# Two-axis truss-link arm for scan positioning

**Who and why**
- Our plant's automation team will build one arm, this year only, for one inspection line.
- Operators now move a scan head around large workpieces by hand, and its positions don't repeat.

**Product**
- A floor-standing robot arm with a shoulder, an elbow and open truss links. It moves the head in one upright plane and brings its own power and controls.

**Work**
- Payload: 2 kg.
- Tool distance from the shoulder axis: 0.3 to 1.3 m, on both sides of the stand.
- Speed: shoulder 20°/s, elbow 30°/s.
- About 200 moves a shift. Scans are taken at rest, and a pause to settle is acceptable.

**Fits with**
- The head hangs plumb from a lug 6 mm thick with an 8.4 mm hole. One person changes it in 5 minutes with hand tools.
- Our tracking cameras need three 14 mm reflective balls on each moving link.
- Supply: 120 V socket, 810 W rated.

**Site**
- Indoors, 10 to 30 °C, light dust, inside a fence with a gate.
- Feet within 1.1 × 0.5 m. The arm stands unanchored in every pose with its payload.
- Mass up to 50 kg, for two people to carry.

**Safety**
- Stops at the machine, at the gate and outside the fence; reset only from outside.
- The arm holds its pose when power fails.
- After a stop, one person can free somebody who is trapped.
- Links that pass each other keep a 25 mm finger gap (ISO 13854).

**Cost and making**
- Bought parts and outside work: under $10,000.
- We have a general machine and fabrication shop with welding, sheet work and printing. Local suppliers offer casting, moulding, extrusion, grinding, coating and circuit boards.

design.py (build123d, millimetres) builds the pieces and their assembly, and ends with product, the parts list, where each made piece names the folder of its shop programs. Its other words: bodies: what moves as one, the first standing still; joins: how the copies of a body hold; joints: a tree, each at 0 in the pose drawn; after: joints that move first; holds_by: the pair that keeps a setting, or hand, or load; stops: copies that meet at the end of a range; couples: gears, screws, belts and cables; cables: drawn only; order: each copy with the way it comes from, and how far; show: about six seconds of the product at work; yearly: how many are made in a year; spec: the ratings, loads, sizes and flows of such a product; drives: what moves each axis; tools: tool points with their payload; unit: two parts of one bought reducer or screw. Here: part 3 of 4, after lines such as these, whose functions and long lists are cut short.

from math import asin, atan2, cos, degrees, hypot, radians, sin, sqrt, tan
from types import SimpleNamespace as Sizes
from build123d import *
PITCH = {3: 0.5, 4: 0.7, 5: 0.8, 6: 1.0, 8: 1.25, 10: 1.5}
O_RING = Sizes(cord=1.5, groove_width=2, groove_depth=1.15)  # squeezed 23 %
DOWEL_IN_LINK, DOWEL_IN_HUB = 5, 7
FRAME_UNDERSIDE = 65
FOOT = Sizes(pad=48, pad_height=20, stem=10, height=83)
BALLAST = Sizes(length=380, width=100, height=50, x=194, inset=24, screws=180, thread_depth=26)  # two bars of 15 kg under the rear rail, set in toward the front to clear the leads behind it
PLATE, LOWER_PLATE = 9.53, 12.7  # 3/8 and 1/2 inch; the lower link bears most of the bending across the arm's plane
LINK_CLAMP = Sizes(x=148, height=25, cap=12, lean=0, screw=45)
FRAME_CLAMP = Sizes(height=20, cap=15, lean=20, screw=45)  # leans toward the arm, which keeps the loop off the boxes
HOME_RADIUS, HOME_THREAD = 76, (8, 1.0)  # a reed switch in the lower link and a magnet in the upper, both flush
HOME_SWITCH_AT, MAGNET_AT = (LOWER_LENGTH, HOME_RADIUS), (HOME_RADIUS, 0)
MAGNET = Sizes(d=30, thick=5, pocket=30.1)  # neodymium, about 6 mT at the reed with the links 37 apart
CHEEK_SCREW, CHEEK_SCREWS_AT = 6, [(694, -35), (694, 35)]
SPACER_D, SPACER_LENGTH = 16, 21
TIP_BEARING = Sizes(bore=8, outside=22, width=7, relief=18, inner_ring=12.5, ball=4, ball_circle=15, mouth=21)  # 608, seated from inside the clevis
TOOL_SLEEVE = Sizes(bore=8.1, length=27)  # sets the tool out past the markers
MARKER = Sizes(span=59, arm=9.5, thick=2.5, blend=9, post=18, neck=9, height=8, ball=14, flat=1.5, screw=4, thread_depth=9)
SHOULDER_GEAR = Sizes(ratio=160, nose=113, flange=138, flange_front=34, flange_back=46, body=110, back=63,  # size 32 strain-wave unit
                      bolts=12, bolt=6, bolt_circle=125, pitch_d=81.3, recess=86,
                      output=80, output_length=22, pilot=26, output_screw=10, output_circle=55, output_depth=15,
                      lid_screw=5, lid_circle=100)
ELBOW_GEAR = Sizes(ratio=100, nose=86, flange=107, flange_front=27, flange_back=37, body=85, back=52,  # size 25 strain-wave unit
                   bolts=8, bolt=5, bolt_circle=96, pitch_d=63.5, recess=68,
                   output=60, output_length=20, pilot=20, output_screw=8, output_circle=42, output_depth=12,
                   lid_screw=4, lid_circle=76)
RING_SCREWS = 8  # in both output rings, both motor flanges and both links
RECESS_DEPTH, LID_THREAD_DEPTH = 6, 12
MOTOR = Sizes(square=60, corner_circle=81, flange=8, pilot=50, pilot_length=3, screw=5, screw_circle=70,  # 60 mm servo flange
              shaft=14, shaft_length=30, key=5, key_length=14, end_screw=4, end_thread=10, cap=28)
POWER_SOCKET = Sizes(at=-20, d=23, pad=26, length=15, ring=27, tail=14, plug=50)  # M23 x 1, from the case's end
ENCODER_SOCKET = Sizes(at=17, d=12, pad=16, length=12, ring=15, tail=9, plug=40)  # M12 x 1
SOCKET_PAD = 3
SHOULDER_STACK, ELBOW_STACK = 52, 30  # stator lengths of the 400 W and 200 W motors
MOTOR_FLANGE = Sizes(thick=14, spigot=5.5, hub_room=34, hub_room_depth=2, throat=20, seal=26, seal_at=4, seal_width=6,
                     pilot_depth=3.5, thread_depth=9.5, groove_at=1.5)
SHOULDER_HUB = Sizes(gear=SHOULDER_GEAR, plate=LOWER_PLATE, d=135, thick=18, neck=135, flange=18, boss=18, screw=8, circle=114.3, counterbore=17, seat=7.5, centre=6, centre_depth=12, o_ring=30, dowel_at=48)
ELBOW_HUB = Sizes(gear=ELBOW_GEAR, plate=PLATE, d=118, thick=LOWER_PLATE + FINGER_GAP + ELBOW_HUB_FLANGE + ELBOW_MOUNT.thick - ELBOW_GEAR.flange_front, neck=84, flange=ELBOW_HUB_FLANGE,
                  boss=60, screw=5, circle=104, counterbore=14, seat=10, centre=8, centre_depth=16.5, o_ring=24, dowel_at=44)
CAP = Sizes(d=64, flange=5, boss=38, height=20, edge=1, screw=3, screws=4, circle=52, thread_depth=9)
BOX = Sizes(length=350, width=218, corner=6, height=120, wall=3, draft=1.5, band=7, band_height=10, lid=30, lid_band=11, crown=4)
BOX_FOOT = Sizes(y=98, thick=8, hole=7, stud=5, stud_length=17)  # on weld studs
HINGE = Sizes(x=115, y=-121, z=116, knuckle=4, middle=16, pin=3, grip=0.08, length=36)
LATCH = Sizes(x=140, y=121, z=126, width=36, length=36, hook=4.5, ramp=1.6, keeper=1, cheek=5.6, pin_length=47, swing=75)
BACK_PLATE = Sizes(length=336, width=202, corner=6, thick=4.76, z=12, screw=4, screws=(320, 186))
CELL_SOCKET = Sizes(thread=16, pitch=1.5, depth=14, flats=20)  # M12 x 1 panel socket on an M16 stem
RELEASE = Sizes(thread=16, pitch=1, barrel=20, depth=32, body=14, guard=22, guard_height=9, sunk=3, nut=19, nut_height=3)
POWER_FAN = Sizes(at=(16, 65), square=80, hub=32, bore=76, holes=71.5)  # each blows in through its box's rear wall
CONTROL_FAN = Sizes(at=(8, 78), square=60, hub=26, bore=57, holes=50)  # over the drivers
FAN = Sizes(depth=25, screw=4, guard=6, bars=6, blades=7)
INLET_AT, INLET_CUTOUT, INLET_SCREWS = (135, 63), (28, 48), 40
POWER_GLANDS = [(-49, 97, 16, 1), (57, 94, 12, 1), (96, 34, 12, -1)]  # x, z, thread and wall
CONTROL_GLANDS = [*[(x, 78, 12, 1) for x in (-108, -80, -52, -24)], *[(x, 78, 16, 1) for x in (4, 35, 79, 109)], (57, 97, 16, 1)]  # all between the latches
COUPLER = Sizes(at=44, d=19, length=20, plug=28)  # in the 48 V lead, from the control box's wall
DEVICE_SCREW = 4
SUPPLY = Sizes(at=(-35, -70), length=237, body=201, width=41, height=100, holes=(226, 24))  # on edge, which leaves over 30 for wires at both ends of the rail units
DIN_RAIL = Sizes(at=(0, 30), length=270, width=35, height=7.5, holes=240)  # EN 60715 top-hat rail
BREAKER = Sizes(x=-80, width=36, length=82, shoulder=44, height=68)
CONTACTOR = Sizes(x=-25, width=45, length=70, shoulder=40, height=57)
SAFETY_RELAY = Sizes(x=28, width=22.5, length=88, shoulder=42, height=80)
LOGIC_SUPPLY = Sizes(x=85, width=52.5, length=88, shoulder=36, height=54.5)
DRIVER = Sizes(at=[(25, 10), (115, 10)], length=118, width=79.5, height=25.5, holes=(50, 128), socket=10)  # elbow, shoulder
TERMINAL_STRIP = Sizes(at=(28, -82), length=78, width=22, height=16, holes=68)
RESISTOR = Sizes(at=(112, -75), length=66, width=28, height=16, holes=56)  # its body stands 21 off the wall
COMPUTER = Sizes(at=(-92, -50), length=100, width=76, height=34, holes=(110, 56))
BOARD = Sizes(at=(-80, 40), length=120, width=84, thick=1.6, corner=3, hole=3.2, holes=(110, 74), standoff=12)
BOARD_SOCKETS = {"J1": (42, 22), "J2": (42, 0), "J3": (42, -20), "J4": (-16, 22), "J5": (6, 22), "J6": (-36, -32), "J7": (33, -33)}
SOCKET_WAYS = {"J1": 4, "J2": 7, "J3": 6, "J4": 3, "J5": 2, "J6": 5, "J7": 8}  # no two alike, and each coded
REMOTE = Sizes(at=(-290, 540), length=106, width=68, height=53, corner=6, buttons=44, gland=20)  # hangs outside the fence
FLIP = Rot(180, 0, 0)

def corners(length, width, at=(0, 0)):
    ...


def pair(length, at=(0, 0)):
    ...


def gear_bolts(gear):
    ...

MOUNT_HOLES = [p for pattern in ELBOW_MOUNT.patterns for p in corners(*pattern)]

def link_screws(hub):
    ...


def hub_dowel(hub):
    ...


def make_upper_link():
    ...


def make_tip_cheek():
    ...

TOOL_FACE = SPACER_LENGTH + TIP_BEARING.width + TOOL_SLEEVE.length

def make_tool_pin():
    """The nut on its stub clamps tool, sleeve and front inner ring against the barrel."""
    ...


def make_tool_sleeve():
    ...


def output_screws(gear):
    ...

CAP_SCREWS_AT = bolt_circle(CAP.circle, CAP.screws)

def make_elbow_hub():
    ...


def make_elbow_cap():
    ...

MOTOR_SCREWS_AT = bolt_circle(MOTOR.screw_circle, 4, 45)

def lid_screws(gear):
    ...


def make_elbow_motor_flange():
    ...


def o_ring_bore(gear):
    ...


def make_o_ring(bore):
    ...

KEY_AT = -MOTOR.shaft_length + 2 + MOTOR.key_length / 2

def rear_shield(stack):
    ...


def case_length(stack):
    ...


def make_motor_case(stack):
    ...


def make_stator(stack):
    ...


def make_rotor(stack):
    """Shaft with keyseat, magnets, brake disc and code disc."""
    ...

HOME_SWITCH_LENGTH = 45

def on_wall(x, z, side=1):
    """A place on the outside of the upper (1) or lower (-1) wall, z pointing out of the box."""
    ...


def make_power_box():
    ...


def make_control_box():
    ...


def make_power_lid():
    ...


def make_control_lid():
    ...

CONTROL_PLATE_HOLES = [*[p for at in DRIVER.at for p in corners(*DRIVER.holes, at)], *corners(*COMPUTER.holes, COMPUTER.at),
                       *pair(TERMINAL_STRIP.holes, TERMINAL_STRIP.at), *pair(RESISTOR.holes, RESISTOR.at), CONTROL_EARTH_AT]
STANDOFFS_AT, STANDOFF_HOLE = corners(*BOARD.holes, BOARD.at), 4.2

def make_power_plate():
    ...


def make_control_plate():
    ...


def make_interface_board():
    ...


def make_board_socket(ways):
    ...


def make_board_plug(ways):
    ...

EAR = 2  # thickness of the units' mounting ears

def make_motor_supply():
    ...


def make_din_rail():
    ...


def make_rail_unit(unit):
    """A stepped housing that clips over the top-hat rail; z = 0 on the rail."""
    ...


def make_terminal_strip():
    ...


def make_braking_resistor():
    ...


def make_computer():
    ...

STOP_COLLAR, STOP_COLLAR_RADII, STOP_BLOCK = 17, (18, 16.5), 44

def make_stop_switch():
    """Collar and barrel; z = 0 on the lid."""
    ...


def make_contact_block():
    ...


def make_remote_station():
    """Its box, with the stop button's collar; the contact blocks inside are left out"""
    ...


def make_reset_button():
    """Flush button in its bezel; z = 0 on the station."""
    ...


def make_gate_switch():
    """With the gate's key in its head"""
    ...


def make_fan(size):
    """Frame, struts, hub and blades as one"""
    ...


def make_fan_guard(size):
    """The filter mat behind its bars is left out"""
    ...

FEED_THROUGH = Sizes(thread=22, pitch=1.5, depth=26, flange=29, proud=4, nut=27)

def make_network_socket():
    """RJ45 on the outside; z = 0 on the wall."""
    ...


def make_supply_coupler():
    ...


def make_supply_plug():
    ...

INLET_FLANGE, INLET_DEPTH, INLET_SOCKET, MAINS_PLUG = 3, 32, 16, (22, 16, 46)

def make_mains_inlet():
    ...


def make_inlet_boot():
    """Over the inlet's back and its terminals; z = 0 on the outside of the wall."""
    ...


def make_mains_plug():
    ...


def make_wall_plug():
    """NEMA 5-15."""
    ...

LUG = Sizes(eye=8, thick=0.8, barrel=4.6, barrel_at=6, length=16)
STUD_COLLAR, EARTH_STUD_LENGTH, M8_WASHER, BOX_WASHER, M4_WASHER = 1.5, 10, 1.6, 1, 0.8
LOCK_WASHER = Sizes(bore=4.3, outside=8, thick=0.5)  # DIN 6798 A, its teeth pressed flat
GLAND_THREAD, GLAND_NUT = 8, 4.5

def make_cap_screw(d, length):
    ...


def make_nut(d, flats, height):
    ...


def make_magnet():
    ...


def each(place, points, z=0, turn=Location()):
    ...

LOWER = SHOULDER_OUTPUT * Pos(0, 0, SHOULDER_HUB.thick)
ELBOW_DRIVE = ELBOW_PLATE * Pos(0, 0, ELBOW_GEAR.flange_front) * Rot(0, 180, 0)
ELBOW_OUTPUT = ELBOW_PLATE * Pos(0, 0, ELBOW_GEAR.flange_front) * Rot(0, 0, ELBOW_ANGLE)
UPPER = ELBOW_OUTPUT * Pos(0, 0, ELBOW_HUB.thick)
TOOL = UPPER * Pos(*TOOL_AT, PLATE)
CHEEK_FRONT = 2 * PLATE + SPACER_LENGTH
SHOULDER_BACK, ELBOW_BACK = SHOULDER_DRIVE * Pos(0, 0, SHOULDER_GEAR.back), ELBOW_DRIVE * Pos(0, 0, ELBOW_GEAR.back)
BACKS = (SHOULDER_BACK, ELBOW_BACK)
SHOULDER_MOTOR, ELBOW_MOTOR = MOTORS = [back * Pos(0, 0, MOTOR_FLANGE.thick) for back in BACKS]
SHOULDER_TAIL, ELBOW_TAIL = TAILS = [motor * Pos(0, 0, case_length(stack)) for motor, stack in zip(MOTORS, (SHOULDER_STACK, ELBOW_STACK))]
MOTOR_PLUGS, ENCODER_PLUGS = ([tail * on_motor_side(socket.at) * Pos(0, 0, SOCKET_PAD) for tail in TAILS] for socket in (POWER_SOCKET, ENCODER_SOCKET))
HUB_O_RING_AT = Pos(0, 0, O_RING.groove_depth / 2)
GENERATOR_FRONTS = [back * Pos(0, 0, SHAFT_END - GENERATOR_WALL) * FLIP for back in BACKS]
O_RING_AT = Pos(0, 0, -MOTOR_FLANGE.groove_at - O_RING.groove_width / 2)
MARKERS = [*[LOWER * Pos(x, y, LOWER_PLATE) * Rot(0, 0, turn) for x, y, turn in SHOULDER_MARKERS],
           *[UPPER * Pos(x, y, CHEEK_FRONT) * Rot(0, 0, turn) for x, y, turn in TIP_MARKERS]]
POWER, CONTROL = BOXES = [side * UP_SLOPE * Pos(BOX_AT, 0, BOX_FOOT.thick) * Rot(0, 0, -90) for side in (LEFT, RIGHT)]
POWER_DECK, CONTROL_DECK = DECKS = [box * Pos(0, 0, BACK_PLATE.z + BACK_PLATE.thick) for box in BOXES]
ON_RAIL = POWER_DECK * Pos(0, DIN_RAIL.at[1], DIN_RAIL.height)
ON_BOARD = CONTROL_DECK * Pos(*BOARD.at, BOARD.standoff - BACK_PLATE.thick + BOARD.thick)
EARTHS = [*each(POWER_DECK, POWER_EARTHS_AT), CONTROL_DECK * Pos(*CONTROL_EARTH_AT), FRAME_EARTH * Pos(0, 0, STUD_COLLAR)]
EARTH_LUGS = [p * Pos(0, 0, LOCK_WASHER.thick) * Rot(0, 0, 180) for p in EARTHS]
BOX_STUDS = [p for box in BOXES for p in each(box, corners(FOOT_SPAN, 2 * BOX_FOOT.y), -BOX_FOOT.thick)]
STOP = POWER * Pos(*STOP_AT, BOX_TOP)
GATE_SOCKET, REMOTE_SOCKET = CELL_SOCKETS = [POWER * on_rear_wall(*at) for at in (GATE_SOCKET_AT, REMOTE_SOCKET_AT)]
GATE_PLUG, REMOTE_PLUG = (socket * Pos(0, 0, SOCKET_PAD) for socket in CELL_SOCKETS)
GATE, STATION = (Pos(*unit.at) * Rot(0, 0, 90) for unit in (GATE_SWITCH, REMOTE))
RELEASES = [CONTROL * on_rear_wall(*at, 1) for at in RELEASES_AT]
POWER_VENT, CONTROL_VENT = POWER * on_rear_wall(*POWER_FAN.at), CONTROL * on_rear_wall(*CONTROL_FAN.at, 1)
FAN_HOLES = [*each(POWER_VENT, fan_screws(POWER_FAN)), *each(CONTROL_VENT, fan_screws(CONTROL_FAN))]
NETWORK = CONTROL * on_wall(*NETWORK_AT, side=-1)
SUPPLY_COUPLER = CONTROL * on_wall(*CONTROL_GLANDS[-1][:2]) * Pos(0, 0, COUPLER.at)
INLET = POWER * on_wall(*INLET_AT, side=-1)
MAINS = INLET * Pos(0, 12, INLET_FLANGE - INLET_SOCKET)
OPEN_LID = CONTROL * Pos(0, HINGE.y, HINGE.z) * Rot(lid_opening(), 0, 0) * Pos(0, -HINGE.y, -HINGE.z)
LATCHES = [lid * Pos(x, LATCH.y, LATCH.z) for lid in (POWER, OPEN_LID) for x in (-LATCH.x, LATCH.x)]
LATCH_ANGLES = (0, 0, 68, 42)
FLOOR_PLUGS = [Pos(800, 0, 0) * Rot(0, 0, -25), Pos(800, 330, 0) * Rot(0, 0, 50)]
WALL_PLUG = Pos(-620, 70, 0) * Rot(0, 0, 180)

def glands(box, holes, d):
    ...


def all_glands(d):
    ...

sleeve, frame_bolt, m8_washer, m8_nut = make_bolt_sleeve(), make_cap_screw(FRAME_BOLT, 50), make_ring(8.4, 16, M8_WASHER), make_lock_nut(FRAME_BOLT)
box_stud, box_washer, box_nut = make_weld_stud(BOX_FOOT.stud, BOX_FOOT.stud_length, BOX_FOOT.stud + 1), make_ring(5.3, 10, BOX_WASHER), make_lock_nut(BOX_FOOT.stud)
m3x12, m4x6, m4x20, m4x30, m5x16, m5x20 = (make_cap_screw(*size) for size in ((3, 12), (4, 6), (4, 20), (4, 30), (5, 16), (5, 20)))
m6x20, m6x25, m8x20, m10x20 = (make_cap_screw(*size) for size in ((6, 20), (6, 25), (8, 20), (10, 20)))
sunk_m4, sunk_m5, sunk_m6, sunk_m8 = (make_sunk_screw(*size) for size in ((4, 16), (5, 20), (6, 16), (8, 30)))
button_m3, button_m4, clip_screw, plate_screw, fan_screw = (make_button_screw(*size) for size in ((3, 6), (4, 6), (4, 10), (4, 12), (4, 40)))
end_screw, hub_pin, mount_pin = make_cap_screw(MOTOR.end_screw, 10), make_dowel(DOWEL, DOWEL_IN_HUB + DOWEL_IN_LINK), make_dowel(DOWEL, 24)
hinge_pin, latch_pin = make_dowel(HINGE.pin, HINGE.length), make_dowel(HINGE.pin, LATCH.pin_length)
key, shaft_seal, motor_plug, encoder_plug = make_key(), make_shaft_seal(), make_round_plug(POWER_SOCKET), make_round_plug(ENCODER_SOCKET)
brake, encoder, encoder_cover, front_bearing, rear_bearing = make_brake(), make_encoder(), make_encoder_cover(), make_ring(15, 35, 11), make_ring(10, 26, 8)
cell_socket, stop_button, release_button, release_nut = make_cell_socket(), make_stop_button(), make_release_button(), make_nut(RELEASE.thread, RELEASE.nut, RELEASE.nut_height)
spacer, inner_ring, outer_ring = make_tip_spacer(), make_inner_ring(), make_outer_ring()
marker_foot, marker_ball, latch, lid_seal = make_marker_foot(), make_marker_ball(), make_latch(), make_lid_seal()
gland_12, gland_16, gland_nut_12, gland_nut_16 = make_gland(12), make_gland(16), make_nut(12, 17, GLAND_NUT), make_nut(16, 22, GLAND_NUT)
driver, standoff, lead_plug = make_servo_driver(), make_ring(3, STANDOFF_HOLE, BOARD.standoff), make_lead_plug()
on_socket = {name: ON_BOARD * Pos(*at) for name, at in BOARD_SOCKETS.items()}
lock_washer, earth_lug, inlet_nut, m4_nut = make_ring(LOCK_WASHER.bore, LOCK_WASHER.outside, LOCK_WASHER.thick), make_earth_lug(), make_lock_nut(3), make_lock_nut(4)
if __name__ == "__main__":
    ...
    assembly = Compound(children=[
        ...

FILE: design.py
        *[p * m5x20 for p in each(ELBOW_DRIVE, gear_bolts(ELBOW_GEAR), ELBOW_GEAR.flange_back)],  # Elbow reducer screw
        ELBOW_BACK * make_elbow_motor_flange(),  # Elbow motor flange-1
        ELBOW_BACK * O_RING_AT * make_o_ring(o_ring_bore(ELBOW_GEAR)),  # Elbow O-ring-1
        *[p * m4x20 for p in each(ELBOW_MOTOR, lid_screws(ELBOW_GEAR))],  # Elbow flange screw
        ELBOW_MOTOR * make_motor_case(ELBOW_STACK),  # Elbow motor case-1
        ELBOW_MOTOR * make_stator(ELBOW_STACK),  # Elbow stator-1
        ELBOW_MOTOR * make_rotor(ELBOW_STACK),  # Elbow rotor-1
        ELBOW_MOTOR * front_bearing,  # Elbow front bearing-1
        ELBOW_MOTOR * Pos(0, 0, rear_shield(ELBOW_STACK)) * rear_bearing,  # Elbow rear bearing-1
        ELBOW_TAIL * brake,  # Elbow brake-1
        ELBOW_TAIL * encoder,  # Elbow encoder-1
        ELBOW_TAIL * encoder_cover,  # Elbow encoder cover-1
        ELBOW_OUTPUT * make_elbow_hub(),  # Elbow hub-1
        *[p * m8x20 for p in each(ELBOW_OUTPUT, output_screws(ELBOW_GEAR), ELBOW_HUB.seat)],  # Elbow hub screw
        ELBOW_OUTPUT * HUB_O_RING_AT * make_o_ring(ELBOW_HUB.o_ring),  # Elbow hub O-ring-1

        *[p * Pos(0, 0, MOTOR_FLANGE.seal_at) * shaft_seal for p in BACKS],  # Shaft seal
        *[p * Pos(MOTOR.shaft / 2 - 3, 0, KEY_AT) * key for p in MOTORS],  # Key
        *[p * lock_washer for p in GENERATOR_FRONTS],  # Generator lock washer
        *[p * Pos(0, 0, LOCK_WASHER.thick) * end_screw for p in GENERATOR_FRONTS],  # Generator screw
        *[p * m5x16 for motor in MOTORS for p in each(motor, MOTOR_SCREWS_AT, MOTOR.flange)],  # Motor screw
        *[p * motor_plug for p in MOTOR_PLUGS],  # Motor plug
        *[p * encoder_plug for p in ENCODER_PLUGS],  # Encoder plug
        *[link * Pos(*hub_dowel(hub), -DOWEL_IN_HUB) * hub_pin for link, hub in ((LOWER, SHOULDER_HUB), (UPPER, ELBOW_HUB))],  # Hub dowel

        UPPER * make_upper_link(),  # Upper link-1
        *[p * sunk_m5 for p in each(UPPER, link_screws(ELBOW_HUB), PLATE)],  # Upper link screw
        UPPER * Pos(*MAGNET_AT) * make_magnet(),  # Home magnet-1
        UPPER * Pos(0, 0, PLATE) * make_elbow_cap(),  # Elbow cap-1
        UPPER * Pos(0, 0, PLATE + CAP.height) * make_cap_screw(ELBOW_HUB.centre, 35),  # Cap centre screw-1
        *[p * m3x12 for p in each(UPPER, CAP_SCREWS_AT, PLATE + CAP.flange)],  # Cap screw
        *[p * spacer for p in each(UPPER, CHEEK_SCREWS_AT, PLATE + SPACER_LENGTH / 2)],  # Tip spacer
        TOOL * Pos(0, 0, SPACER_LENGTH) * make_tip_cheek(),  # Tip cheek-1
        *[p * sunk_m6 for p in each(UPPER, CHEEK_SCREWS_AT, CHEEK_FRONT)],  # Spacer screw
        *[p * sunk_m6 for p in each(UPPER, CHEEK_SCREWS_AT, turn=FLIP)],  # Cheek screw
        *[TOOL * Pos(0, 0, z) * outer_ring for z in (-TIP_BEARING.width, SPACER_LENGTH)],  # Tip outer ring
        *[TOOL * Pos(0, 0, z) * inner_ring for z in (-TIP_BEARING.width, SPACER_LENGTH)],  # Tip inner ring
        TOOL * make_tool_pin(),  # Tool pin-1
        TOOL * Pos(0, 0, TOOL_FACE - TOOL_SLEEVE.length) * make_tool_sleeve(),  # Tool sleeve-1
        TOOL * Pos(0, 0, TOOL_FACE) * m8_washer,  # Tool washer-1
        TOOL * Pos(0, 0, TOOL_FACE + M8_WASHER) * m8_nut,  # Tool nut-1
        *[p * marker_foot for p in MARKERS],  # Marker foot
        *[p * FLIP * sunk_m4 for p in MARKERS],  # Marker screw
        *[p * Pos(0, 0, MARKER.height) * marker_ball for p in MARKERS],  # Marker ball

        POWER * make_power_box(),  # Power box-1
        POWER * make_power_lid(),  # Power lid-1
        POWER * lid_seal,  # Power lid seal-1
        *[p * latch for p in LATCHES[:2]],  # Power latch
        *[p * Pos(-LATCH.pin_length / 2, 0, 0) * Rot(0, 90, 0) * latch_pin for p in LATCHES[:2]],  # Power latch pin
        CONTROL * make_control_box(),  # Control box-1
        OPEN_LID * make_control_lid(),  # Control lid-1
        OPEN_LID * lid_seal,  # Control lid seal-1
        *[p * Rot(angle, 0, 0) * latch for p, angle in zip(LATCHES[2:], LATCH_ANGLES[2:])],  # Control latch
        *[p * Pos(-LATCH.pin_length / 2, 0, 0) * Rot(0, 90, 0) * latch_pin for p in LATCHES[2:]],  # Control latch pin
        *[box * Pos(x - HINGE.length / 2, HINGE.y, HINGE.z) * Rot(0, 90, 0) * hinge_pin for box in BOXES for x in (-HINGE.x, HINGE.x)],  # Hinge pin
        *[p * Pos(0, 0, BOX_FOOT.thick) * box_washer for p in BOX_STUDS],  # Box washer
        *[p * Pos(0, 0, BOX_FOOT.thick + BOX_WASHER) * box_nut for p in BOX_STUDS],  # Box nut
        *[p * gland_12 for p in glands(POWER, POWER_GLANDS, 12)],  # Small black gland
        *[p * gland_16 for p in glands(POWER, POWER_GLANDS, 16)],  # Large black gland
        *[p * gland_12 for p in glands(CONTROL, CONTROL_GLANDS, 12)],  # Small white gland
        *[p * gland_16 for p in glands(CONTROL, CONTROL_GLANDS, 16)],  # Large white gland
        *[p * Pos(0, 0, -BOX.wall) * FLIP * gland_nut_12 for p in all_glands(12)],  # Small gland nut
        *[p * Pos(0, 0, -BOX.wall) * FLIP * gland_nut_16 for p in all_glands(16)],  # Large gland nut
        STOP * make_stop_switch(),  # Stop switch-1
        STOP * Pos(0, 0, STOP_COLLAR) * stop_button,  # Stop button-1
        STOP * make_contact_block(),  # Stop contact block-1
        GATE_SOCKET * cell_socket,  # Gate socket-1
        REMOTE_SOCKET * cell_socket,  # Remote socket-1
        *[p * Pos(0, 0, -BOX.wall) * FLIP * gland_nut_16 for p in CELL_SOCKETS],  # Socket nut
        GATE_PLUG * encoder_plug,  # Gate plug-1
        REMOTE_PLUG * encoder_plug,  # Remote plug-1
        GATE * make_gate_switch(),  # Gate switch-1
        STATION * make_remote_station(),  # Remote station-1
        STATION * Pos(REMOTE.buttons / 2, 0, REMOTE.height + STOP_COLLAR) * stop_button,  # Remote stop button-1
        STATION * Pos(-REMOTE.buttons / 2, 0, REMOTE.height) * make_reset_button(),  # Reset button-1
        *[p * release_button for p in RELEASES],  # Brake release button
        *[p * Pos(0, 0, -BOX.wall) * FLIP * release_nut for p in RELEASES],  # Release nut
        POWER_VENT * Pos(0, 0, -BOX.wall) * FLIP * make_fan(POWER_FAN),  # Fan-1
        POWER_VENT * make_fan_guard(POWER_FAN),  # Fan guard-1
        CONTROL_VENT * Pos(0, 0, -BOX.wall) * FLIP * make_fan(CONTROL_FAN),  # Control fan-1
        CONTROL_VENT * make_fan_guard(CONTROL_FAN),  # Control fan guard-1
        *[p * Pos(0, 0, FAN.guard) * fan_screw for p in FAN_HOLES],  # Fan screw
        *[p * Pos(0, 0, -BOX.wall - FAN.depth) * FLIP * m4_nut for p in FAN_HOLES],  # Fan nut
        NETWORK * make_network_socket(),  # Network socket-1
        NETWORK * Pos(0, 0, -BOX.wall) * FLIP * make_nut(FEED_THROUGH.thread, FEED_THROUGH.nut, GLAND_NUT),  # Network socket nut-1
        SUPPLY_COUPLER * make_supply_coupler(),  # Supply coupler-1
        SUPPLY_COUPLER * Pos(0, 0, COUPLER.length) * make_supply_plug(),  # Supply plug-1
        INLET * make_mains_inlet(),  # Mains inlet-1
        *[p * m3x12 for p in each(INLET, pair(INLET_SCREWS), INLET_FLANGE)],  # Inlet screw
        *[p * inlet_nut for p in each(INLET, pair(INLET_SCREWS), -BOX.wall, FLIP)],  # Inlet nut
        INLET * make_inlet_boot(),  # Inlet boot-1
        MAINS * make_mains_plug(),  # Mains plug-1
        WALL_PLUG * make_wall_plug(),  # Wall plug-1
        *[p * lead_plug for p in FLOOR_PLUGS],  # Lead plug

        POWER * Pos(0, 0, BACK_PLATE.z) * make_power_plate(),  # Power plate-1
        POWER_DECK * Pos(*SUPPLY.at) * make_motor_supply(),  # Motor supply-1
        POWER_DECK * Pos(*DIN_RAIL.at) * make_din_rail(),  # Mounting rail-1
        ON_RAIL * Pos(BREAKER.x, 0) * make_rail_unit(BREAKER),  # Breaker-1
        ON_RAIL * Pos(CONTACTOR.x, 0) * make_rail_unit(CONTACTOR),  # Contactor-1
        ON_RAIL * Pos(SAFETY_RELAY.x, 0) * make_rail_unit(SAFETY_RELAY),  # Safety relay-1
        ON_RAIL * Pos(LOGIC_SUPPLY.x, 0) * make_rail_unit(LOGIC_SUPPLY),  # Logic supply-1

        *[p * button_m4 for p in each(POWER_DECK, corners(*SUPPLY.holes, SUPPLY.at), EAR)],  # Supply screw
        *[p * button_m4 for p in each(POWER_DECK, pair(DIN_RAIL.holes, DIN_RAIL.at), 1)],  # Rail screw
        CONTROL * Pos(0, 0, BACK_PLATE.z) * make_control_plate(),  # Control plate-1
        *[p * driver for p in each(CONTROL_DECK, DRIVER.at)],  # Servo driver
        CONTROL_DECK * Pos(*TERMINAL_STRIP.at) * make_terminal_strip(),  # Terminal strip-1
        CONTROL_DECK * Pos(*RESISTOR.at) * make_braking_resistor(),  # Braking resistor-1
        CONTROL_DECK * Pos(*COMPUTER.at) * make_computer(),  # Computer-1
        *[p * button_m4 for p in each(CONTROL_DECK, CONTROL_PLATE_HOLES[:-1], EAR)],  # Unit screw
        *[p * standoff for p in each(CONTROL_DECK, STANDOFFS_AT, -BACK_PLATE.thick)],  # Standoff
        ON_BOARD * Pos(0, 0, -BOARD.thick) * make_interface_board(),  # Interface board-1
        *[p * button_m3 for p in each(ON_BOARD, corners(*BOARD.holes))],  # Board screw
        on_socket["J1"] * make_board_socket(SOCKET_WAYS["J1"]),  # Board socket J1-1
        on_socket["J2"] * make_board_socket(SOCKET_WAYS["J2"]),  # Board socket J2-1
        on_socket["J3"] * make_board_socket(SOCKET_WAYS["J3"]),  # Board socket J3-1
        on_socket["J4"] * make_board_socket(SOCKET_WAYS["J4"]),  # Board socket J4-1
        on_socket["J5"] * make_board_socket(SOCKET_WAYS["J5"]),  # Board socket J5-1
        on_socket["J6"] * make_board_socket(SOCKET_WAYS["J6"]),  # Board socket J6-1
        on_socket["J7"] * make_board_socket(SOCKET_WAYS["J7"]),  # Board socket J7-1
        on_socket["J1"] * make_board_plug(SOCKET_WAYS["J1"]),  # Board plug J1-1
        on_socket["J2"] * make_board_plug(SOCKET_WAYS["J2"]),  # Board plug J2-1
        on_socket["J3"] * make_board_plug(SOCKET_WAYS["J3"]),  # Board plug J3-1
        on_socket["J4"] * make_board_plug(SOCKET_WAYS["J4"]),  # Board plug J4-1
        on_socket["J5"] * make_board_plug(SOCKET_WAYS["J5"]),  # Board plug J5-1
        on_socket["J6"] * make_board_plug(SOCKET_WAYS["J6"]),  # Board plug J6-1
        on_socket["J7"] * make_board_plug(SOCKET_WAYS["J7"]),  # Board plug J7-1
        *[p * lock_washer for p in EARTHS],  # Earth lock washer
        *[p * earth_lug for p in EARTH_LUGS],  # Earth lug
        *[p * Pos(0, 0, LUG.thick) * m4x6 for p in EARTH_LUGS[:-1]],  # Earth screw
        EARTH_LUGS[-1] * Pos(0, 0, LUG.thick) * m4_nut,  # Earth nut-1
        *[p * plate_screw for deck in DECKS for p in each(deck, corners(*BACK_PLATE.screws))],  # Plate screw
    ])


# ================================================================ what the pieces are
STEEL, ALLOY, SHEET_ALLOY = "mild steel S235", "aluminium 6061-T6", "aluminium 5052-H32"
BLUE, PALE, BEIGE = "#1b2347 paint", "#b7af93 anodised", "#bfb592 plastic"


def made(folder, material, finish):
    return {"folder": folder, "material": material, "finish": finish}


def bought(name, material, finish, grams, threads=()):
    return {"bought": name, "material": material, "finish": finish, "grams": grams, **({"threads": list(threads)} if threads else {})}


def standard(name, finish="stainless steel"):
    return {"bought": name, "finish": finish}


def thread(d, start, end, pitch=None, male=False):
    return {"male": male, "d": d, "pitch": pitch or PITCH[d], "from": list(start), "to": list(end)}


def taps(d, points, start, end):
    return [thread(d, (x, y, start), (x, y, end)) for x, y in points]


def socket_thread(socket, case_end=0):
    side, z = MOTOR.square / 2, case_end + socket.at
    return [thread(socket.d, (side + SOCKET_PAD, 0, z), (side + socket.length, 0, z), 1, male=True)]


def plug_thread(socket):
    return [thread(socket.d, (0, 0, 0), (0, 0, socket.length - SOCKET_PAD), 1)]


def reducer_pieces(joint, gear, name, grams):
    return {
        f"{joint} reducer case": bought(name, "steel", "blackened steel", grams[0]),
        f"{joint} crossed rollers": bought(name, "steel", "chrome", grams[1]),
        f"{joint} output seal": bought(name, "rubber NBR", "black rubber", grams[2]),
        f"{joint} circular spline": bought(name, "steel", "steel", grams[3], taps(gear.lid_screw, lid_screws(gear), gear.back, gear.back - LID_THREAD_DEPTH)),
        f"{joint} output ring": bought(name, "steel", "steel", grams[4], taps(gear.output_screw, output_screws(gear), 0, gear.output_depth)),
        f"{joint} flexspline": bought(name, "steel", "stainless steel", grams[5]),
        f"{joint} wave generator": bought(name, "steel", "blackened steel", grams[6]),
    }


def motor_pieces(joint, stack, name, grams):
    return {
        f"{joint} motor case": bought(name, "aluminium", "black paint", grams[0], socket_thread(POWER_SOCKET, case_length(stack))),
        f"{joint} stator": bought(name, "steel", "copper", grams[1]),
        f"{joint} rotor": bought(name, "steel", "steel", grams[2], taps(MOTOR.end_screw, [(0, 0)], -MOTOR.shaft_length, MOTOR.end_thread - MOTOR.shaft_length)),
        f"{joint} front bearing": bought(name, "steel", "chrome", 45),
        f"{joint} rear bearing": bought(name, "steel", "chrome", 19),
        f"{joint} brake": bought(name, "steel", "zinc steel", 330),
        f"{joint} encoder": bought(name, "PBT-GF30", "green plastic", 45),
        f"{joint} encoder cover": bought(name, "PA6-GF30", "black plastic", 50, socket_thread(ENCODER_SOCKET)),
    }


SERVO = "brushless servo motor 48 V {} W, 3000 rpm, {} N m, with 24 V spring-applied brake 2 N m, its varistor, and 17-bit multi-turn absolute encoder"
LIMIT_SWITCH = "limit switch ME-8108 with adjustable roller lever, 1 NC + 1 NO, 250 V 5 A"
LEVELLING_FOOT = "levelling foot M10, pad 48"
STOP_BUTTON = "emergency stop button 22 mm, 40 mm mushroom, 2 NC, 24 V 6 A"
REMOTE_STATION = "control station with emergency stop button, 2 NC, and blue reset button, 1 NO, 24 V 6 A"
SUPPLY_CONNECTOR = "keyed in-line connector pair, 2 poles and earth, 60 V 30 A, screw terminals"
ENCLOSURE = "ABS enclosure 360 x 230 x 150 with feet and cut-outs, "
POWER_LID, CONTROL_LID = (f"hinged enclosure lid 360 x 230 with seal and latches, {kind}" for kind in ("22 mm cut-out", "plain"))
BOX_THREADS = taps(BACK_PLATE.screw, corners(*BACK_PLATE.screws), BACK_PLATE.z, BOX.wall)
CELL_WAYS = {"Gate": 4, "Remote": 8}  # neither plug fits the other's socket
CELL_SOCKET_THREADS = [thread(ENCODER_SOCKET.d, (0, 0, SOCKET_PAD), (0, 0, ENCODER_SOCKET.length), 1, male=True),
                       thread(CELL_SOCKET.thread, (0, 0, 0), (0, 0, -CELL_SOCKET.depth), CELL_SOCKET.pitch, male=True)]

PIECES = {
    "Front rail": made("front_rail", STEEL, BLUE),
    "Rail": made("rail", STEEL, BLUE),
    "Rear rail": made("rear_rail", STEEL, BLUE),
    "End tube": made("end_tube", STEEL, BLUE),
    "Upright": made("upright", STEEL, BLUE),
    "Front top bar": made("front_top_bar", STEEL, BLUE),
    "Rear top bar": made("rear_top_bar", STEEL, BLUE),
    "Slope": made("slope", STEEL, BLUE),
    "Foot plate": made("foot_plate", STEEL, BLUE),
    "Ballast bar": made("ballast_bar", STEEL, BLUE),
    "Bolt sleeve": made("bolt_sleeve", STEEL, "zinc steel"),
    "Shoulder plate": made("shoulder_plate", STEEL, BLUE),
    "Shoulder hub": made("shoulder_hub", ALLOY, "aluminium"),
    "Shoulder motor flange": made("shoulder_motor_flange", ALLOY, "aluminium"),
    "Lower link": made("lower_link", ALLOY, PALE),
    "Elbow mount": made("elbow_mount", ALLOY, "aluminium"),
    "Elbow motor flange": made("elbow_motor_flange", ALLOY, "aluminium"),
    "Elbow hub": made("elbow_hub", ALLOY, "aluminium"),
    "Upper link": made("upper_link", ALLOY, PALE),
    "Elbow cap": made("elbow_cap", ALLOY, "#1d1d1f anodised"),
    "Tip spacer": made("tip_spacer", ALLOY, "aluminium"),
    "Tip cheek": made("tip_cheek", ALLOY, PALE),
    "Tool pin": made("tool_pin", "stainless steel 303", "stainless steel"),
    "Tool sleeve": made("tool_sleeve", ALLOY, "aluminium"),
    "Marker foot": made("marker_foot", "PA12", "black plastic"),
    "Link clamp": made("link_clamp", "PA12", "black plastic"),
    "Link clamp cap": made("link_clamp_cap", "PA12", "black plastic"),
    "Frame clamp": made("frame_clamp", "PA12", "black plastic"),
    "Frame clamp cap": made("frame_clamp_cap", "PA12", "black plastic"),
    "Power plate": made("power_plate", SHEET_ALLOY, "aluminium"),
    "Control plate": made("control_plate", SHEET_ALLOY, "aluminium"),
    "Interface board": made("interface_board", "FR4", "green plastic"),

    **reducer_pieces("Shoulder", SHOULDER_GEAR, "strain wave reducer unit size 32, 160:1, 178 N m, with crossed-roller output bearing", (1380, 130, 10, 520, 640, 180, 340)),
    **reducer_pieces("Elbow", ELBOW_GEAR, "strain wave reducer unit size 25, 100:1, 87 N m, with crossed-roller output bearing", (580, 85, 8, 240, 300, 100, 190)),
    **motor_pieces("Shoulder", SHOULDER_STACK, SERVO.format(400, 1.27), (330, 600, 380)),
    **motor_pieces("Elbow", ELBOW_STACK, SERVO.format(200, 0.64), (290, 370, 260)),
    "Shoulder O-ring": standard(f"ORING {o_ring_bore(SHOULDER_GEAR):g}x{O_RING.cord}", "black rubber"),
    "Elbow O-ring": standard(f"ORING {o_ring_bore(ELBOW_GEAR):g}x{O_RING.cord}", "black rubber"),
    "Shoulder hub O-ring": standard(f"ORING {SHOULDER_HUB.o_ring}x{O_RING.cord}", "black rubber"),
    "Elbow hub O-ring": standard(f"ORING {ELBOW_HUB.o_ring}x{O_RING.cord}", "black rubber"),
    "Shaft seal": bought("rotary lip seal 14 x 26 x 6 NBR", "rubber NBR", "black rubber", 4),
    "Key": bought("parallel key DIN 6885 A 5 x 5 x 14", "steel", "steel", 3),
    "Motor plug": bought("keyed servo power plug M23, 4 contacts of 45 A and 2 of 5 A, 60 V", "zinc", "chrome", 95, plug_thread(POWER_SOCKET)),
    "Encoder plug": bought("A-coded plug M12, 8 ways, 30 V 2 A, screened", "brass", "chrome", 22, plug_thread(ENCODER_SOCKET)),
    "Limit switch": bought(LIMIT_SWITCH, "zinc", "grey paint", 105),
    "Switch lever": bought(LIMIT_SWITCH, "steel", "zinc steel", 22),
    "Switch roller": bought(LIMIT_SWITCH, "PA6", "black plastic", 2),
    "Home switch": bought("magnetic reed proximity sensor M8 x 1, two wires, 2.5 mT, 24 V 0.5 A", "brass", "chrome", 15,
                          [thread(HOME_THREAD[0], (0, 0, 0), (0, 0, HOME_SWITCH_LENGTH), HOME_THREAD[1], male=True)]),
    "Home magnet": standard(f"MAGNET {MAGNET.d}x{MAGNET.thick}", "chrome"),
    "Cable clip": bought("rubber-lined P-clip DIN 3016, 13 x 9", "steel", "black rubber", 5),
    "Lead clip": bought("nylon P-clip for a 4 mm lead", "PA6", "black plastic", 0.5),
    "Cable tie": bought("nylon cable tie 3.6 x 150", "PA6", "black plastic", 0.6),
    "Tip outer ring": standard("BEARING 608", "steel"),
    "Tip inner ring": standard("BEARING 608", "steel"),
    "Box stud": bought("weld stud ISO 13918 M5, 17 long as welded", "steel", "blackened steel", 2.6,
                       [thread(BOX_FOOT.stud, (0, 0, 2), (0, 0, BOX_FOOT.stud_length), male=True)]),
    "Earth stud": bought("earth weld stud M4 x 10 with contact collar", "stainless steel 304", "stainless steel", 1.4,
                         [thread(DEVICE_SCREW, (0, 0, STUD_COLLAR), (0, 0, EARTH_STUD_LENGTH), male=True)]),
    "Marker ball": bought("reflective motion-capture marker 14 mm, M4", "ABS", "#d9d9d4 plastic", 2, taps(MARKER.screw, [(0, 0)], 0, MARKER.thread_depth)),
    "Foot pad": bought(LEVELLING_FOOT, "PA6-GF30", "black plastic", 35),
    "Foot stem": bought(LEVELLING_FOOT, "steel", "zinc steel", 45, [thread(FOOT.stem, (0, 0, FOOT.pad_height + 6), (0, 0, FOOT.height), male=True)]),

    "Power box": bought(ENCLOSURE + "for mains", "ABS V0", BEIGE, 790, BOX_THREADS),
    "Control box": bought(ENCLOSURE + "for controls", "ABS V0", BEIGE, 790, BOX_THREADS),
    "Power lid": bought(POWER_LID, "ABS V0", BEIGE, 400),
    "Power lid seal": bought(POWER_LID, "foam", "grey rubber", 3),
    "Power latch": bought(POWER_LID, "PA6", "#cfc8ab plastic", 7),
    "Power latch pin": bought(POWER_LID, "stainless steel 304", "stainless steel", 2.6),
    "Control lid": bought(CONTROL_LID, "ABS V0", BEIGE, 400),
    "Control lid seal": bought(CONTROL_LID, "foam", "grey rubber", 3),
    "Control latch": bought(CONTROL_LID, "PA6", "#cfc8ab plastic", 7),
    "Control latch pin": bought(CONTROL_LID, "stainless steel 304", "stainless steel", 2.6),
    "Hinge pin": bought("grooved pin ISO 8740 3 x 36", "stainless steel 304", "stainless steel", 2),
    "Stop switch": bought(STOP_BUTTON, "PA6", "#e0a52c plastic", 20),
    "Stop button": bought(STOP_BUTTON, "PC", "#c23a22 plastic", 12),
    "Stop contact block": bought(STOP_BUTTON, "PA6-GF30", "black plastic", 35),
    "Remote station": bought(REMOTE_STATION, "PC", "#e0a52c plastic", 220),
    "Remote stop button": bought(REMOTE_STATION, "PC", "#c23a22 plastic", 12),
    "Reset button": bought(REMOTE_STATION, "PA6", "#2458b3 plastic", 12),
    "Gate switch": bought("key-operated gate interlock switch, 2 NC with positive opening, 24 V 3 A", "PA6-GF30", "dark grey plastic", 95),
    **{f"{name} socket": bought(f"A-coded panel socket M12, {ways} ways, 30 V 2 A", "brass", "chrome", 18, CELL_SOCKET_THREADS) for name, ways in CELL_WAYS.items()},
    **{f"{name} plug": bought(f"A-coded plug M12, {ways} ways, 30 V 2 A", "brass", "chrome", 22, plug_thread(ENCODER_SOCKET)) for name, ways in CELL_WAYS.items()},
    "Socket nut": bought("lock nut M16 x 1.5", "brass", "chrome", 7, [thread(CELL_SOCKET.thread, (0, 0, 0), (0, 0, GLAND_NUT), CELL_SOCKET.pitch)]),
    "Brake release button": bought("momentary push button 16 mm with guard ring, 2 changeover contacts, 24 V 3 A", "brass", "chrome", 20,
                                   [thread(RELEASE.thread, (0, 0, 0), (0, 0, -RELEASE.barrel), RELEASE.pitch, male=True)]),
    "Release nut": bought("lock nut M16 x 1", "brass", "chrome", 3, [thread(RELEASE.thread, (0, 0, 0), (0, 0, RELEASE.nut_height), RELEASE.pitch)]),
    "Fan": bought("axial fan 80 x 80 x 25, 24 V 2 W, 60 m3/h", "PBT-GF30", "black plastic", 80),
    "Fan guard": bought("finger guard 80 x 80 with filter mat", "ABS V0", "black plastic", 22),
    "Control fan": bought("axial fan 60 x 60 x 25, 24 V 2 W, 40 m3/h", "PBT-GF30", "black plastic", 55),
    "Control fan guard": bought("finger guard 60 x 60 with filter mat", "ABS V0", "black plastic", 13),
    "Network socket": bought("RJ45 panel feed-through, 22 mm", "PA6", "black plastic", 14,
                             [thread(FEED_THROUGH.thread, (0, 0, 0), (0, 0, -FEED_THROUGH.depth), FEED_THROUGH.pitch, male=True)]),
    "Network socket nut": bought("lock nut M22 x 1.5", "PA6", "grey plastic", 2, [thread(FEED_THROUGH.thread, (0, 0, 0), (0, 0, GLAND_NUT), FEED_THROUGH.pitch)]),
    "Supply coupler": bought(SUPPLY_CONNECTOR, "PA6 V0", "#d0452c plastic", 10),
    "Supply plug": bought(SUPPLY_CONNECTOR, "PA6 V0", "white plastic", 14),
    "Inlet boot": bought("insulating boot for an IEC inlet module", "rubber EPDM", "black rubber", 12),
    "Mains inlet": bought("IEC C14 mains inlet 250 V 10 A with two-pole switch and 10 A fuse", "PA6 V0", "black plastic", 35),
    "Mains plug": bought("IEC C13 mains plug 250 V 10 A", "PVC", "black plastic", 25),
    "Wall plug": bought("NEMA 5-15 mains plug 125 V 15 A", "PVC", "black plastic", 30),
    "Lead plug": bought("data plug of a network or console lead", "PVC", "black plastic", 8),
    "Motor supply": bought("fanless power supply, mains to 48 V 750 W, with finger-safe terminals and side feet", "aluminium", "aluminium", 1400),
    "Logic supply": bought("rail power supply, mains to 24 V 60 W", "PC V0", "dark grey plastic", 190),
    "Mounting rail": bought("top-hat rail EN 60715 35 x 7.5 x 270", "steel", "zinc steel", 95),
    "Breaker": bought("two-pole DC circuit breaker 60 V 16 A", "PA6 V0", "white plastic", 230),
    "Contactor": bought("two-pole DC contactor 60 V 40 A with mirror contact, coil 24 V 3 W", "PA6 V0", "grey plastic", 260),
    "Safety relay": bought("two-channel safety relay 24 V 2 W, three 6 A contacts, monitored reset", "PA6 V0", "yellow plastic", 190),
    "Servo driver": bought("CANopen servo driver 48 V, 15 A rated, 45 A peak, with safe torque off, clamped 24 V 1 A brake output, isolated bus and limit inputs, "
                           "terminator, braking chopper, dynamic brake and keyed screw plugs", "aluminium", "black paint", 330),
    "Terminal strip": bought("barrier terminal strip, 4 ways, 300 V 45 A", "PA6 V0", "black plastic", 50),
    "Braking resistor": bought("self-protecting braking resistor 10 ohm 50 W with thermal switch 80 C", "aluminium", "brass", 40),
    "Computer": bought("fanless single-board computer in its case, 24 V 15 W", "aluminium", "dark grey paint", 330),
    **{f"Board {half} {name}": bought(f"coded {kind} 3.5 mm, {ways} ways, 8 A", "PA6 V0", "green plastic", round(grams * ways, 1))
       for name, ways in SOCKET_WAYS.items() for half, kind, grams in (("socket", "board header", 0.3), ("plug", "screw plug", 0.7))},
    "Earth lug": bought("earth ring terminal M4 for 1.5 mm2, 19 A", "copper", "zinc steel", 0.8),
    **{name: bought("serrated lock washer DIN 6798 A M4", "spring steel", "zinc steel", 0.12) for name in ("Earth lock washer", "Generator lock washer")},
    "Small black gland": standard("GLAND M12", "black plastic"),
    "Large black gland": standard("GLAND M16", "black plastic"),
    "Small white gland": standard("GLAND M12", "white plastic"),
    "Large white gland": standard("GLAND M16", "white plastic"),
    "Small gland nut": bought("gland lock nut M12 x 1.5", "PA6", "grey plastic", 1, [thread(12, (0, 0, 0), (0, 0, GLAND_NUT), 1.5)]),
    "Large gland nut": bought("gland lock nut M16 x 1.5", "PA6", "grey plastic", 1.5, [thread(16, (0, 0, 0), (0, 0, GLAND_NUT), 1.5)]),

    # the screws of drives, links and clevis are set with medium thread-locking compound, the spacer screws with a strong one:
    # these stay, and the cheek comes off with its spacers and markers by the cheek screws behind the link
    **{name: standard(size, "blackened steel") for name, size in {
        "Frame bolt": "ISO4762 M8x50", "Ballast screw": "ISO4762 M8x50", "Shoulder reducer screw": "ISO4762 M6x20", "Shoulder flange screw": "ISO4762 M5x20",
        "Shoulder hub screw": "ISO4762 M10x20", "Lower link screw": "ISO10642 M8x30", "Mount screw": "ISO4762 M6x25",
        "Elbow reducer screw": "ISO4762 M5x20", "Elbow flange screw": "ISO4762 M4x20", "Elbow hub screw": "ISO4762 M8x20",
        "Generator screw": "ISO4762 M4x10", "Motor screw": "ISO4762 M5x16", "Cap screw": "ISO4762 M3x12",
        "Inlet screw": "ISO4762 M3x12", "Foot nut": "ISO4035 M10", "Box washer": "ISO7089 M5", "Box nut": "ISO7040 M5"}.items()},
    **{name: standard(size) for name, size in {
        "Frame washer": "ISO7089 M8", "Ballast washer": "ISO7089 M8", "Frame nut": "ISO7040 M8", "Hub centre screw": "ISO7380 M6x10",
        "Clamp washer": "ISO7089 M4", "Link clamp screw": f"ISO4762 M4x{LINK_CLAMP.screw}", "Frame clamp screw": f"ISO4762 M4x{FRAME_CLAMP.screw}",
        "Switch screw": "ISO4762 M4x30", "Clip screw": "ISO7380 M4x10", "Home switch nut": "ISO4035 M8x1", "Mount dowel": "ISO2338 5x24",
        "Hub dowel": "ISO2338 5x12", "Upper link screw": "ISO10642 M5x20", "Cap centre screw": "ISO4762 M8x35", "Cheek screw": "ISO10642 M6x16",
        "Spacer screw": "ISO10642 M6x16", "Tool washer": "ISO7089 M8", "Tool nut": "ISO7040 M8", "Fan screw": "ISO7380 M4x40", "Fan nut": "ISO10511 M4",
        "Marker screw": "ISO10642 M4x16", "Earth nut": "ISO10511 M4", "Inlet nut": "ISO10511 M3", "Supply screw": "ISO7380 M4x6",
        "Rail screw": "ISO7380 M4x6", "Unit screw": "ISO7380 M4x6", "Plate screw": "ISO7380 M4x12", "Standoff": "STANDOFF M3x12",
        "Board screw": "ISO7380 M3x6", "Earth screw": "ISO4762 M4x6"}.items()},
}


# ================================================================ what moves together, and the order of assembly
def copies(piece, last, first=1):
    return [f"{piece}-{k}" for k in range(first, last + 1)]


def one_of(*pieces, k=1):
    return [f"{piece}-{k}" for piece in pieces]


def point(place, x=0, y=0, z=0):
    return [round(v, 3) for v in (place * Pos(x, y, z)).position]


def heading(place, x=0, y=0, z=1):
    return [round(v, 6) for v in ((place * Pos(x, y, z)).position - place.position).normalized()]


def put(what, way=None, travel=40):
    return {"put": what if isinstance(what, list) else [what], **({"from": way, "travel": travel} if way else {})}


def group(name, *steps):
    return {"group": name, "steps": list(steps)}


def parts(joint, *names):
    return [f"{joint} {name}-1" for name in names]


FRONT, BACK, ABOVE, BELOW = [0, -1, 0], [0, 1, 0], [0, 0, 1], [0, 0, -1]
GEAR_FIXED, GEAR_OUTPUT = ("reducer case", "crossed rollers", "output seal", "circular spline"), ("output ring", "flexspline")
MOTOR_FIXED = ("motor case", "stator", "front bearing", "rear bearing", "brake", "encoder", "encoder cover")


def motor_group(joint, k, back):
    """Motor, flange, seals, key and wave generator, joined on the bench."""
    return group(f"{joint} motor",
                 put(f"{joint} motor flange-1"), put(f"Shaft seal-{k}", BACK), put(f"{joint} O-ring-1", FRONT),
                 put(parts(joint, *MOTOR_FIXED, "rotor"), BACK, 60), put(copies("Motor screw", 4 * k, 4 * k - 3), BACK, 160),
                 {"put": [f"Key-{k}"], "path": [[4 * v for v in heading(back, 1, 0, 0)], [30 * v for v in FRONT]]},
                 put(f"{joint} wave generator-1", FRONT), put(f"Generator lock washer-{k}", FRONT), put(f"Generator screw-{k}", FRONT))


def hub_steps(joint, k):
    return [group(f"{joint} hub", put(f"{joint} hub-1"), put(f"Hub dowel-{k}", FRONT), put(f"{joint} hub O-ring-1", BACK)),
            put(f"@{joint} hub", FRONT), put(copies(f"{joint} hub screw", RING_SCREWS), FRONT)]


def marker_steps(k):
    return [group(f"marker {k}", put(f"Marker foot-{k}"), put(f"Marker screw-{k}", BACK), put(f"Marker ball-{k}", FRONT)), put(f"@marker {k}", FRONT)]


def latch_steps(lid, first):
    return [step for k, end in ((1, -1), (2, 1)) for step in (put(f"{lid} latch-{k}", heading(LATCHES[first], 0, 1, 0)), put(f"{lid} latch pin-{k}", heading(LATCHES[first], end, 0, 0), 60))]


def box_steps(box, up, first):
    return [put(f"{box} box-1", up), put(copies("Box washer", first + 3, first), up), put(copies("Box nut", first + 3, first), up)]


def gland_steps(box, glands_, nuts, wall=1):
    out = heading(box * on_wall(0, 0, wall))
    return [put(glands_, out), put(nuts, [-v for v in out], 10)]


def clamp_steps(name, first):
    """The sleeved leads are laid in before the cap goes on. The frame's clamp is shut with the link upright and the loop untwisted."""
    return [put(f"{name} clamp-1", BACK), put(f"{name} clamp cap-1", BACK), put(copies("Clamp washer", first + 1, first), BACK), put(copies(f"{name} clamp screw", 2), BACK, 60)]


def to_rear_wall(what, vent, up, travel):
    """Down into a box, then against its rear wall."""
    return {"put": what, "path": [[-travel * v for v in heading(vent)], [130 * v for v in up]]}


def fan_steps(fan, vent, up, first):
    return [to_rear_wall([f"{fan}-1"], vent, up, 5), put(f"{fan} guard-1", heading(vent)), put(copies("Fan screw", first + 3, first), heading(vent), 50),
            to_rear_wall(copies("Fan nut", first + 3, first), vent, up, 8)]


POWER_UP, CONTROL_UP = heading(POWER), heading(CONTROL)
TIP_RINGS = ("Tip outer ring", "Tip inner ring")
BOARD_SOCKET_COPIES, BOARD_PLUG_COPIES = ([f"Board {half} {name}-1" for name in BOARD_SOCKETS] for half in ("socket", "plug"))
RAIL_UNITS = one_of("Breaker", "Contactor", "Safety relay", "Logic supply")

ORDER = [
    put("Front rail-1"), put("End tube-1", [-1, 0, 0]), put(one_of("Rail", "Rear rail"), ABOVE), put("End tube-2", [1, 0, 0]),
    put(copies("Foot plate", 4), BELOW), put(copies("Upright", 4), ABOVE), put(one_of("Front top bar", "Rear top bar"), ABOVE),
    put(copies("Slope", 2), [-1, 0, 0], 200), put(copies("Slope", 4, 3), [1, 0, 0], 200),
    put(copies("Box stud", 4), POWER_UP), put(copies("Box stud", 8, 5), CONTROL_UP), put("Earth stud-1", ABOVE),
    *[step for k in range(1, 5) for step in (group(f"foot {k}", put(one_of("Foot pad", "Foot stem", k=k)), put(f"Foot nut-{k}", ABOVE)), put(f"@foot {k}", BELOW))],

    put(copies("Bolt sleeve", 4), FRONT), put("Shoulder plate-1", FRONT), put(copies("Frame washer", 4), FRONT), put(copies("Frame bolt", 4), FRONT, 60),
    put(copies("Frame washer", 8, 5), BACK), put(copies("Frame nut", 4), BACK),
    put(parts("Shoulder", *GEAR_FIXED, *GEAR_OUTPUT), FRONT), put(copies("Shoulder reducer screw", SHOULDER_GEAR.bolts), FRONT, 60),
    motor_group("Shoulder", 1, SHOULDER_BACK), put("@Shoulder motor", BACK, 500), put(copies("Shoulder flange screw", RING_SCREWS), BACK),
    *hub_steps("Shoulder", 1),

    group("lower arm",
          put("Lower link-1"), put(copies("Mount dowel", 2), BACK), put("Elbow mount-1", BACK), put(copies("Mount screw", len(MOUNT_HOLES)), BACK),
          *[put(one_of("Limit switch", "Switch lever", "Switch roller", k=k), BACK) for k in (1, 2)], put(copies("Switch screw", 8), BACK, 50),
          put([*copies("Cable clip", 3), *copies("Lead clip", 2)], BACK), put(copies("Clip screw", 5), BACK), *clamp_steps("Link", 1),
          put("Home switch-1", BACK), put("Home switch nut-1", BACK),
          put(parts("Elbow", *GEAR_FIXED, *GEAR_OUTPUT), BACK), put(copies("Elbow reducer screw", ELBOW_GEAR.bolts), BACK)),
    put("@lower arm", FRONT, 60), put([*copies("Lower link screw", RING_SCREWS), "Hub centre screw-1"], FRONT), *clamp_steps("Frame", 3),
    motor_group("Elbow", 2, ELBOW_BACK), put("@Elbow motor", BACK), put(copies("Elbow flange screw", RING_SCREWS - 1, 2), BACK, 160),
    # the two screws beside the power socket are brought in from the side
    {"put": ["Elbow flange screw-1", f"Elbow flange screw-{RING_SCREWS}"], "path": [[25 * v for v in BACK], [40 * v for v in heading(ELBOW_BACK, 1, 0, 0)]]},
    *hub_steps("Elbow", 2),
    # both bearings are pressed in on the bench; the pin and the cheek then slide into place
    group("upper arm",
          put("Upper link-1"), put("Home magnet-1", BACK), put(one_of(*TIP_RINGS), FRONT), put("Tool pin-1", FRONT),
          group("cheek", put("Tip cheek-1"), put(one_of(*TIP_RINGS, k=2), BACK), put(copies("Tip spacer", 2), BACK), put(copies("Spacer screw", 2), FRONT)),
          put("@cheek", FRONT, 90), put(copies("Cheek screw", 2), BACK),
          put("Tool sleeve-1", FRONT, 60), put("Tool washer-1", FRONT), put("Tool nut-1", FRONT)),
    put("@upper arm", FRONT), put(copies("Upper link screw", RING_SCREWS), FRONT),
    put("Elbow cap-1", FRONT), put(["Cap centre screw-1", *copies("Cap screw", CAP.screws)], FRONT),
    *[put(one_of("Motor plug", "Encoder plug", k=k), heading(place)) for k, place in enumerate(MOTOR_PLUGS, 1)],
    {"put": ["Cable tie-1"], "in_place": "tied"},

    put("Earth lock washer-5", ABOVE), put("Earth lug-5", ABOVE), put("Earth nut-1", ABOVE),
    *box_steps("Power", POWER_UP, 1),
    group("power plate",
          put("Power plate-1"), put([*one_of("Motor supply", "Mounting rail"), *copies("Earth lock washer", 3)], POWER_UP), put(copies("Earth lug", 3), POWER_UP),
          put([*copies("Supply screw", 4), *copies("Rail screw", 2), *copies("Earth screw", 3)], POWER_UP, 50), put(RAIL_UNITS, POWER_UP)),
    put("@power plate", POWER_UP, 130), put(copies("Plate screw", 4), POWER_UP, 130),
    *gland_steps(POWER, one_of("Small black gland", "Large black gland"), one_of("Small gland nut", "Large gland nut")),
    *gland_steps(POWER, "Small black gland-2", "Small gland nut-2", wall=-1),
    put("Mains inlet-1", heading(INLET)), put(copies("Inlet screw", 2), heading(INLET)), put(copies("Inlet nut", 2), heading(INLET, 0, 0, -1), 15),
    put("Inlet boot-1", heading(INLET, 0, 0, -1), 32),
    put(one_of("Gate socket", "Remote socket"), heading(POWER_VENT)), put(copies("Socket nut", 2), heading(POWER_VENT, 0, 0, -1), 15),
    *fan_steps("Fan", POWER_VENT, POWER_UP, 1),
    group("power lid", put(one_of("Power lid", "Power lid seal")),
          put(one_of("Stop switch", "Stop button"), POWER_UP), put("Stop contact block-1", heading(POWER, 0, 0, -1))),
    put("@power lid", POWER_UP, 60), put("Hinge pin-1", BACK, 80), put("Hinge pin-2", FRONT, 80), *latch_steps("Power", 0), put("Mains plug-1", heading(INLET)),

    *box_steps("Control", CONTROL_UP, 5),
    group("control plate",
          put("Control plate-1"), put(copies("Standoff", 4), heading(CONTROL, 0, 0, -1)),
          put([*copies("Servo driver", 2), *one_of("Terminal strip", "Braking resistor", "Computer"), "Earth lock washer-4"], CONTROL_UP), put("Earth lug-4", CONTROL_UP),
          put([*copies("Unit screw", len(CONTROL_PLATE_HOLES) - 1), "Earth screw-4"], CONTROL_UP, 50),
          group("board", put("Interface board-1"), put(BOARD_SOCKET_COPIES, CONTROL_UP)),
          put("@board", CONTROL_UP), put(copies("Board screw", 4), CONTROL_UP)),
    put("@control plate", CONTROL_UP, 130), put(copies("Plate screw", 8, 5), CONTROL_UP, 130),
    *gland_steps(CONTROL, [*copies("Small white gland", 4), *copies("Large white gland", 5)], [*copies("Small gland nut", 6, 3), *copies("Large gland nut", 6, 2)]),
    put("Network socket-1", heading(NETWORK)), put("Network socket nut-1", heading(NETWORK, 0, 0, -1), 25),
    *fan_steps("Control fan", CONTROL_VENT, CONTROL_UP, 5),
    put(copies("Brake release button", 2), heading(CONTROL_VENT), 50), put(copies("Release nut", 2), heading(CONTROL_VENT, 0, 0, -1), 35),
    put(BOARD_PLUG_COPIES, CONTROL_UP, 20), put(one_of("Supply coupler", "Supply plug"), heading(SUPPLY_COUPLER)),
    put(one_of("Control lid", "Control lid seal"), [1, 0, 0.2], 60), put("Hinge pin-3", FRONT, 80), put("Hinge pin-4", BACK, 80), *latch_steps("Control", 2),
    # on site the ballast bars are slid in along the floor from behind, and their screws draw them up
    {"put": copies("Ballast bar", 2), "path": [[0, 0, BALLAST.height - FRAME_UNDERSIDE], [0, 150, 0]]},
    put(copies("Ballast washer", 4), ABOVE), put(copies("Ballast screw", 4), ABOVE, 60),
    put(["Wall plug-1", *copies("Lead plug", len(FLOOR_PLUGS))], ABOVE),
    put(one_of("Remote station", "Remote stop button", "Reset button"), ABOVE), put("Gate switch-1", ABOVE), put(one_of("Gate plug", "Remote plug"), heading(POWER_VENT)),
    *[step for k in range(1, len(MARKERS) + 1) for step in marker_steps(k)],
]

BODIES = {
    "frame": ["Front rail-1"],
    "shoulder rotor": [*parts("Shoulder", "rotor", "wave generator"), *one_of("Key", "Generator lock washer", "Generator screw")],
    "lower link": [*parts("Shoulder", *GEAR_OUTPUT, "hub", "hub O-ring"), *copies("Shoulder hub screw", RING_SCREWS), *copies("Lower link screw", RING_SCREWS),
                   *one_of("Lower link", "Hub dowel", "Home switch", "Home switch nut", "Cable tie", "Hub centre screw", "Link clamp", "Link clamp cap"),
                   *copies("Clamp washer", 2), *copies("Link clamp screw", 2), *copies("Lead clip", 2),
                   *copies("Limit switch", 2), *copies("Switch screw", 8),
                   *copies("Cable clip", 3), *copies("Clip screw", 5), *copies("Mount dowel", 2), *copies("Mount screw", len(MOUNT_HOLES)),
                   *parts("Elbow", "mount", *GEAR_FIXED, "motor flange", "O-ring", *MOTOR_FIXED), "Shaft seal-2",
                   *copies("Elbow reducer screw", ELBOW_GEAR.bolts), *copies("Elbow flange screw", RING_SCREWS),
                   *copies("Motor screw", 8, 5), *one_of("Motor plug", "Encoder plug", k=2),
                   *copies("Marker foot", 3), *copies("Marker screw", 3), *copies("Marker ball", 3)],
    "elbow rotor": [*parts("Elbow", "rotor", "wave generator"), *one_of("Key", "Generator lock washer", "Generator screw", k=2)],
    "upper link": [*parts("Elbow", *GEAR_OUTPUT, "hub", "hub O-ring", "cap"), *copies("Elbow hub screw", RING_SCREWS), *copies("Upper link screw", RING_SCREWS),
                   *one_of("Upper link", "Home magnet", "Cap centre screw", "Tip cheek"), "Hub dowel-2", *copies("Cap screw", CAP.screws),
                   *copies("Tip spacer", 2), *copies("Spacer screw", 2), *copies("Cheek screw", 2), *copies("Tip outer ring", 2),
                   *copies("Marker foot", 6, 4), *copies("Marker screw", 6, 4), *copies("Marker ball", 6, 4)],
    "tool pin": [*one_of("Tool pin", "Tool sleeve", "Tool washer", "Tool nut"), *copies("Tip inner ring", 2)],
    # each roller turns on its lever's pin
    **{f"lever {k}": one_of("Switch lever", "Switch roller", k=k) for k in (1, 2)},
    "control lid": [*one_of("Control lid", "Control lid seal"), *copies("Control latch pin", 2)],
    # the stop button's head latches when pushed and is turned to release
    "power lid": [*one_of("Power lid", "Power lid seal", "Stop switch", "Stop button", "Stop contact block"), *copies("Power latch pin", 2)],
    **{f"{lid.lower()} latch {k}": [f"{lid} latch-{k}"] for lid in ("Power", "Control") for k in (1, 2)},
}

LONG_RAILS = ("Front rail-1", "Rail-1", "Rear rail-1")
TRESTLES = (("Front rail-1", "Front top bar-1", (1, 2), (1, 3)), ("Rear rail-1", "Rear top bar-1", (3, 4), (2, 4)))
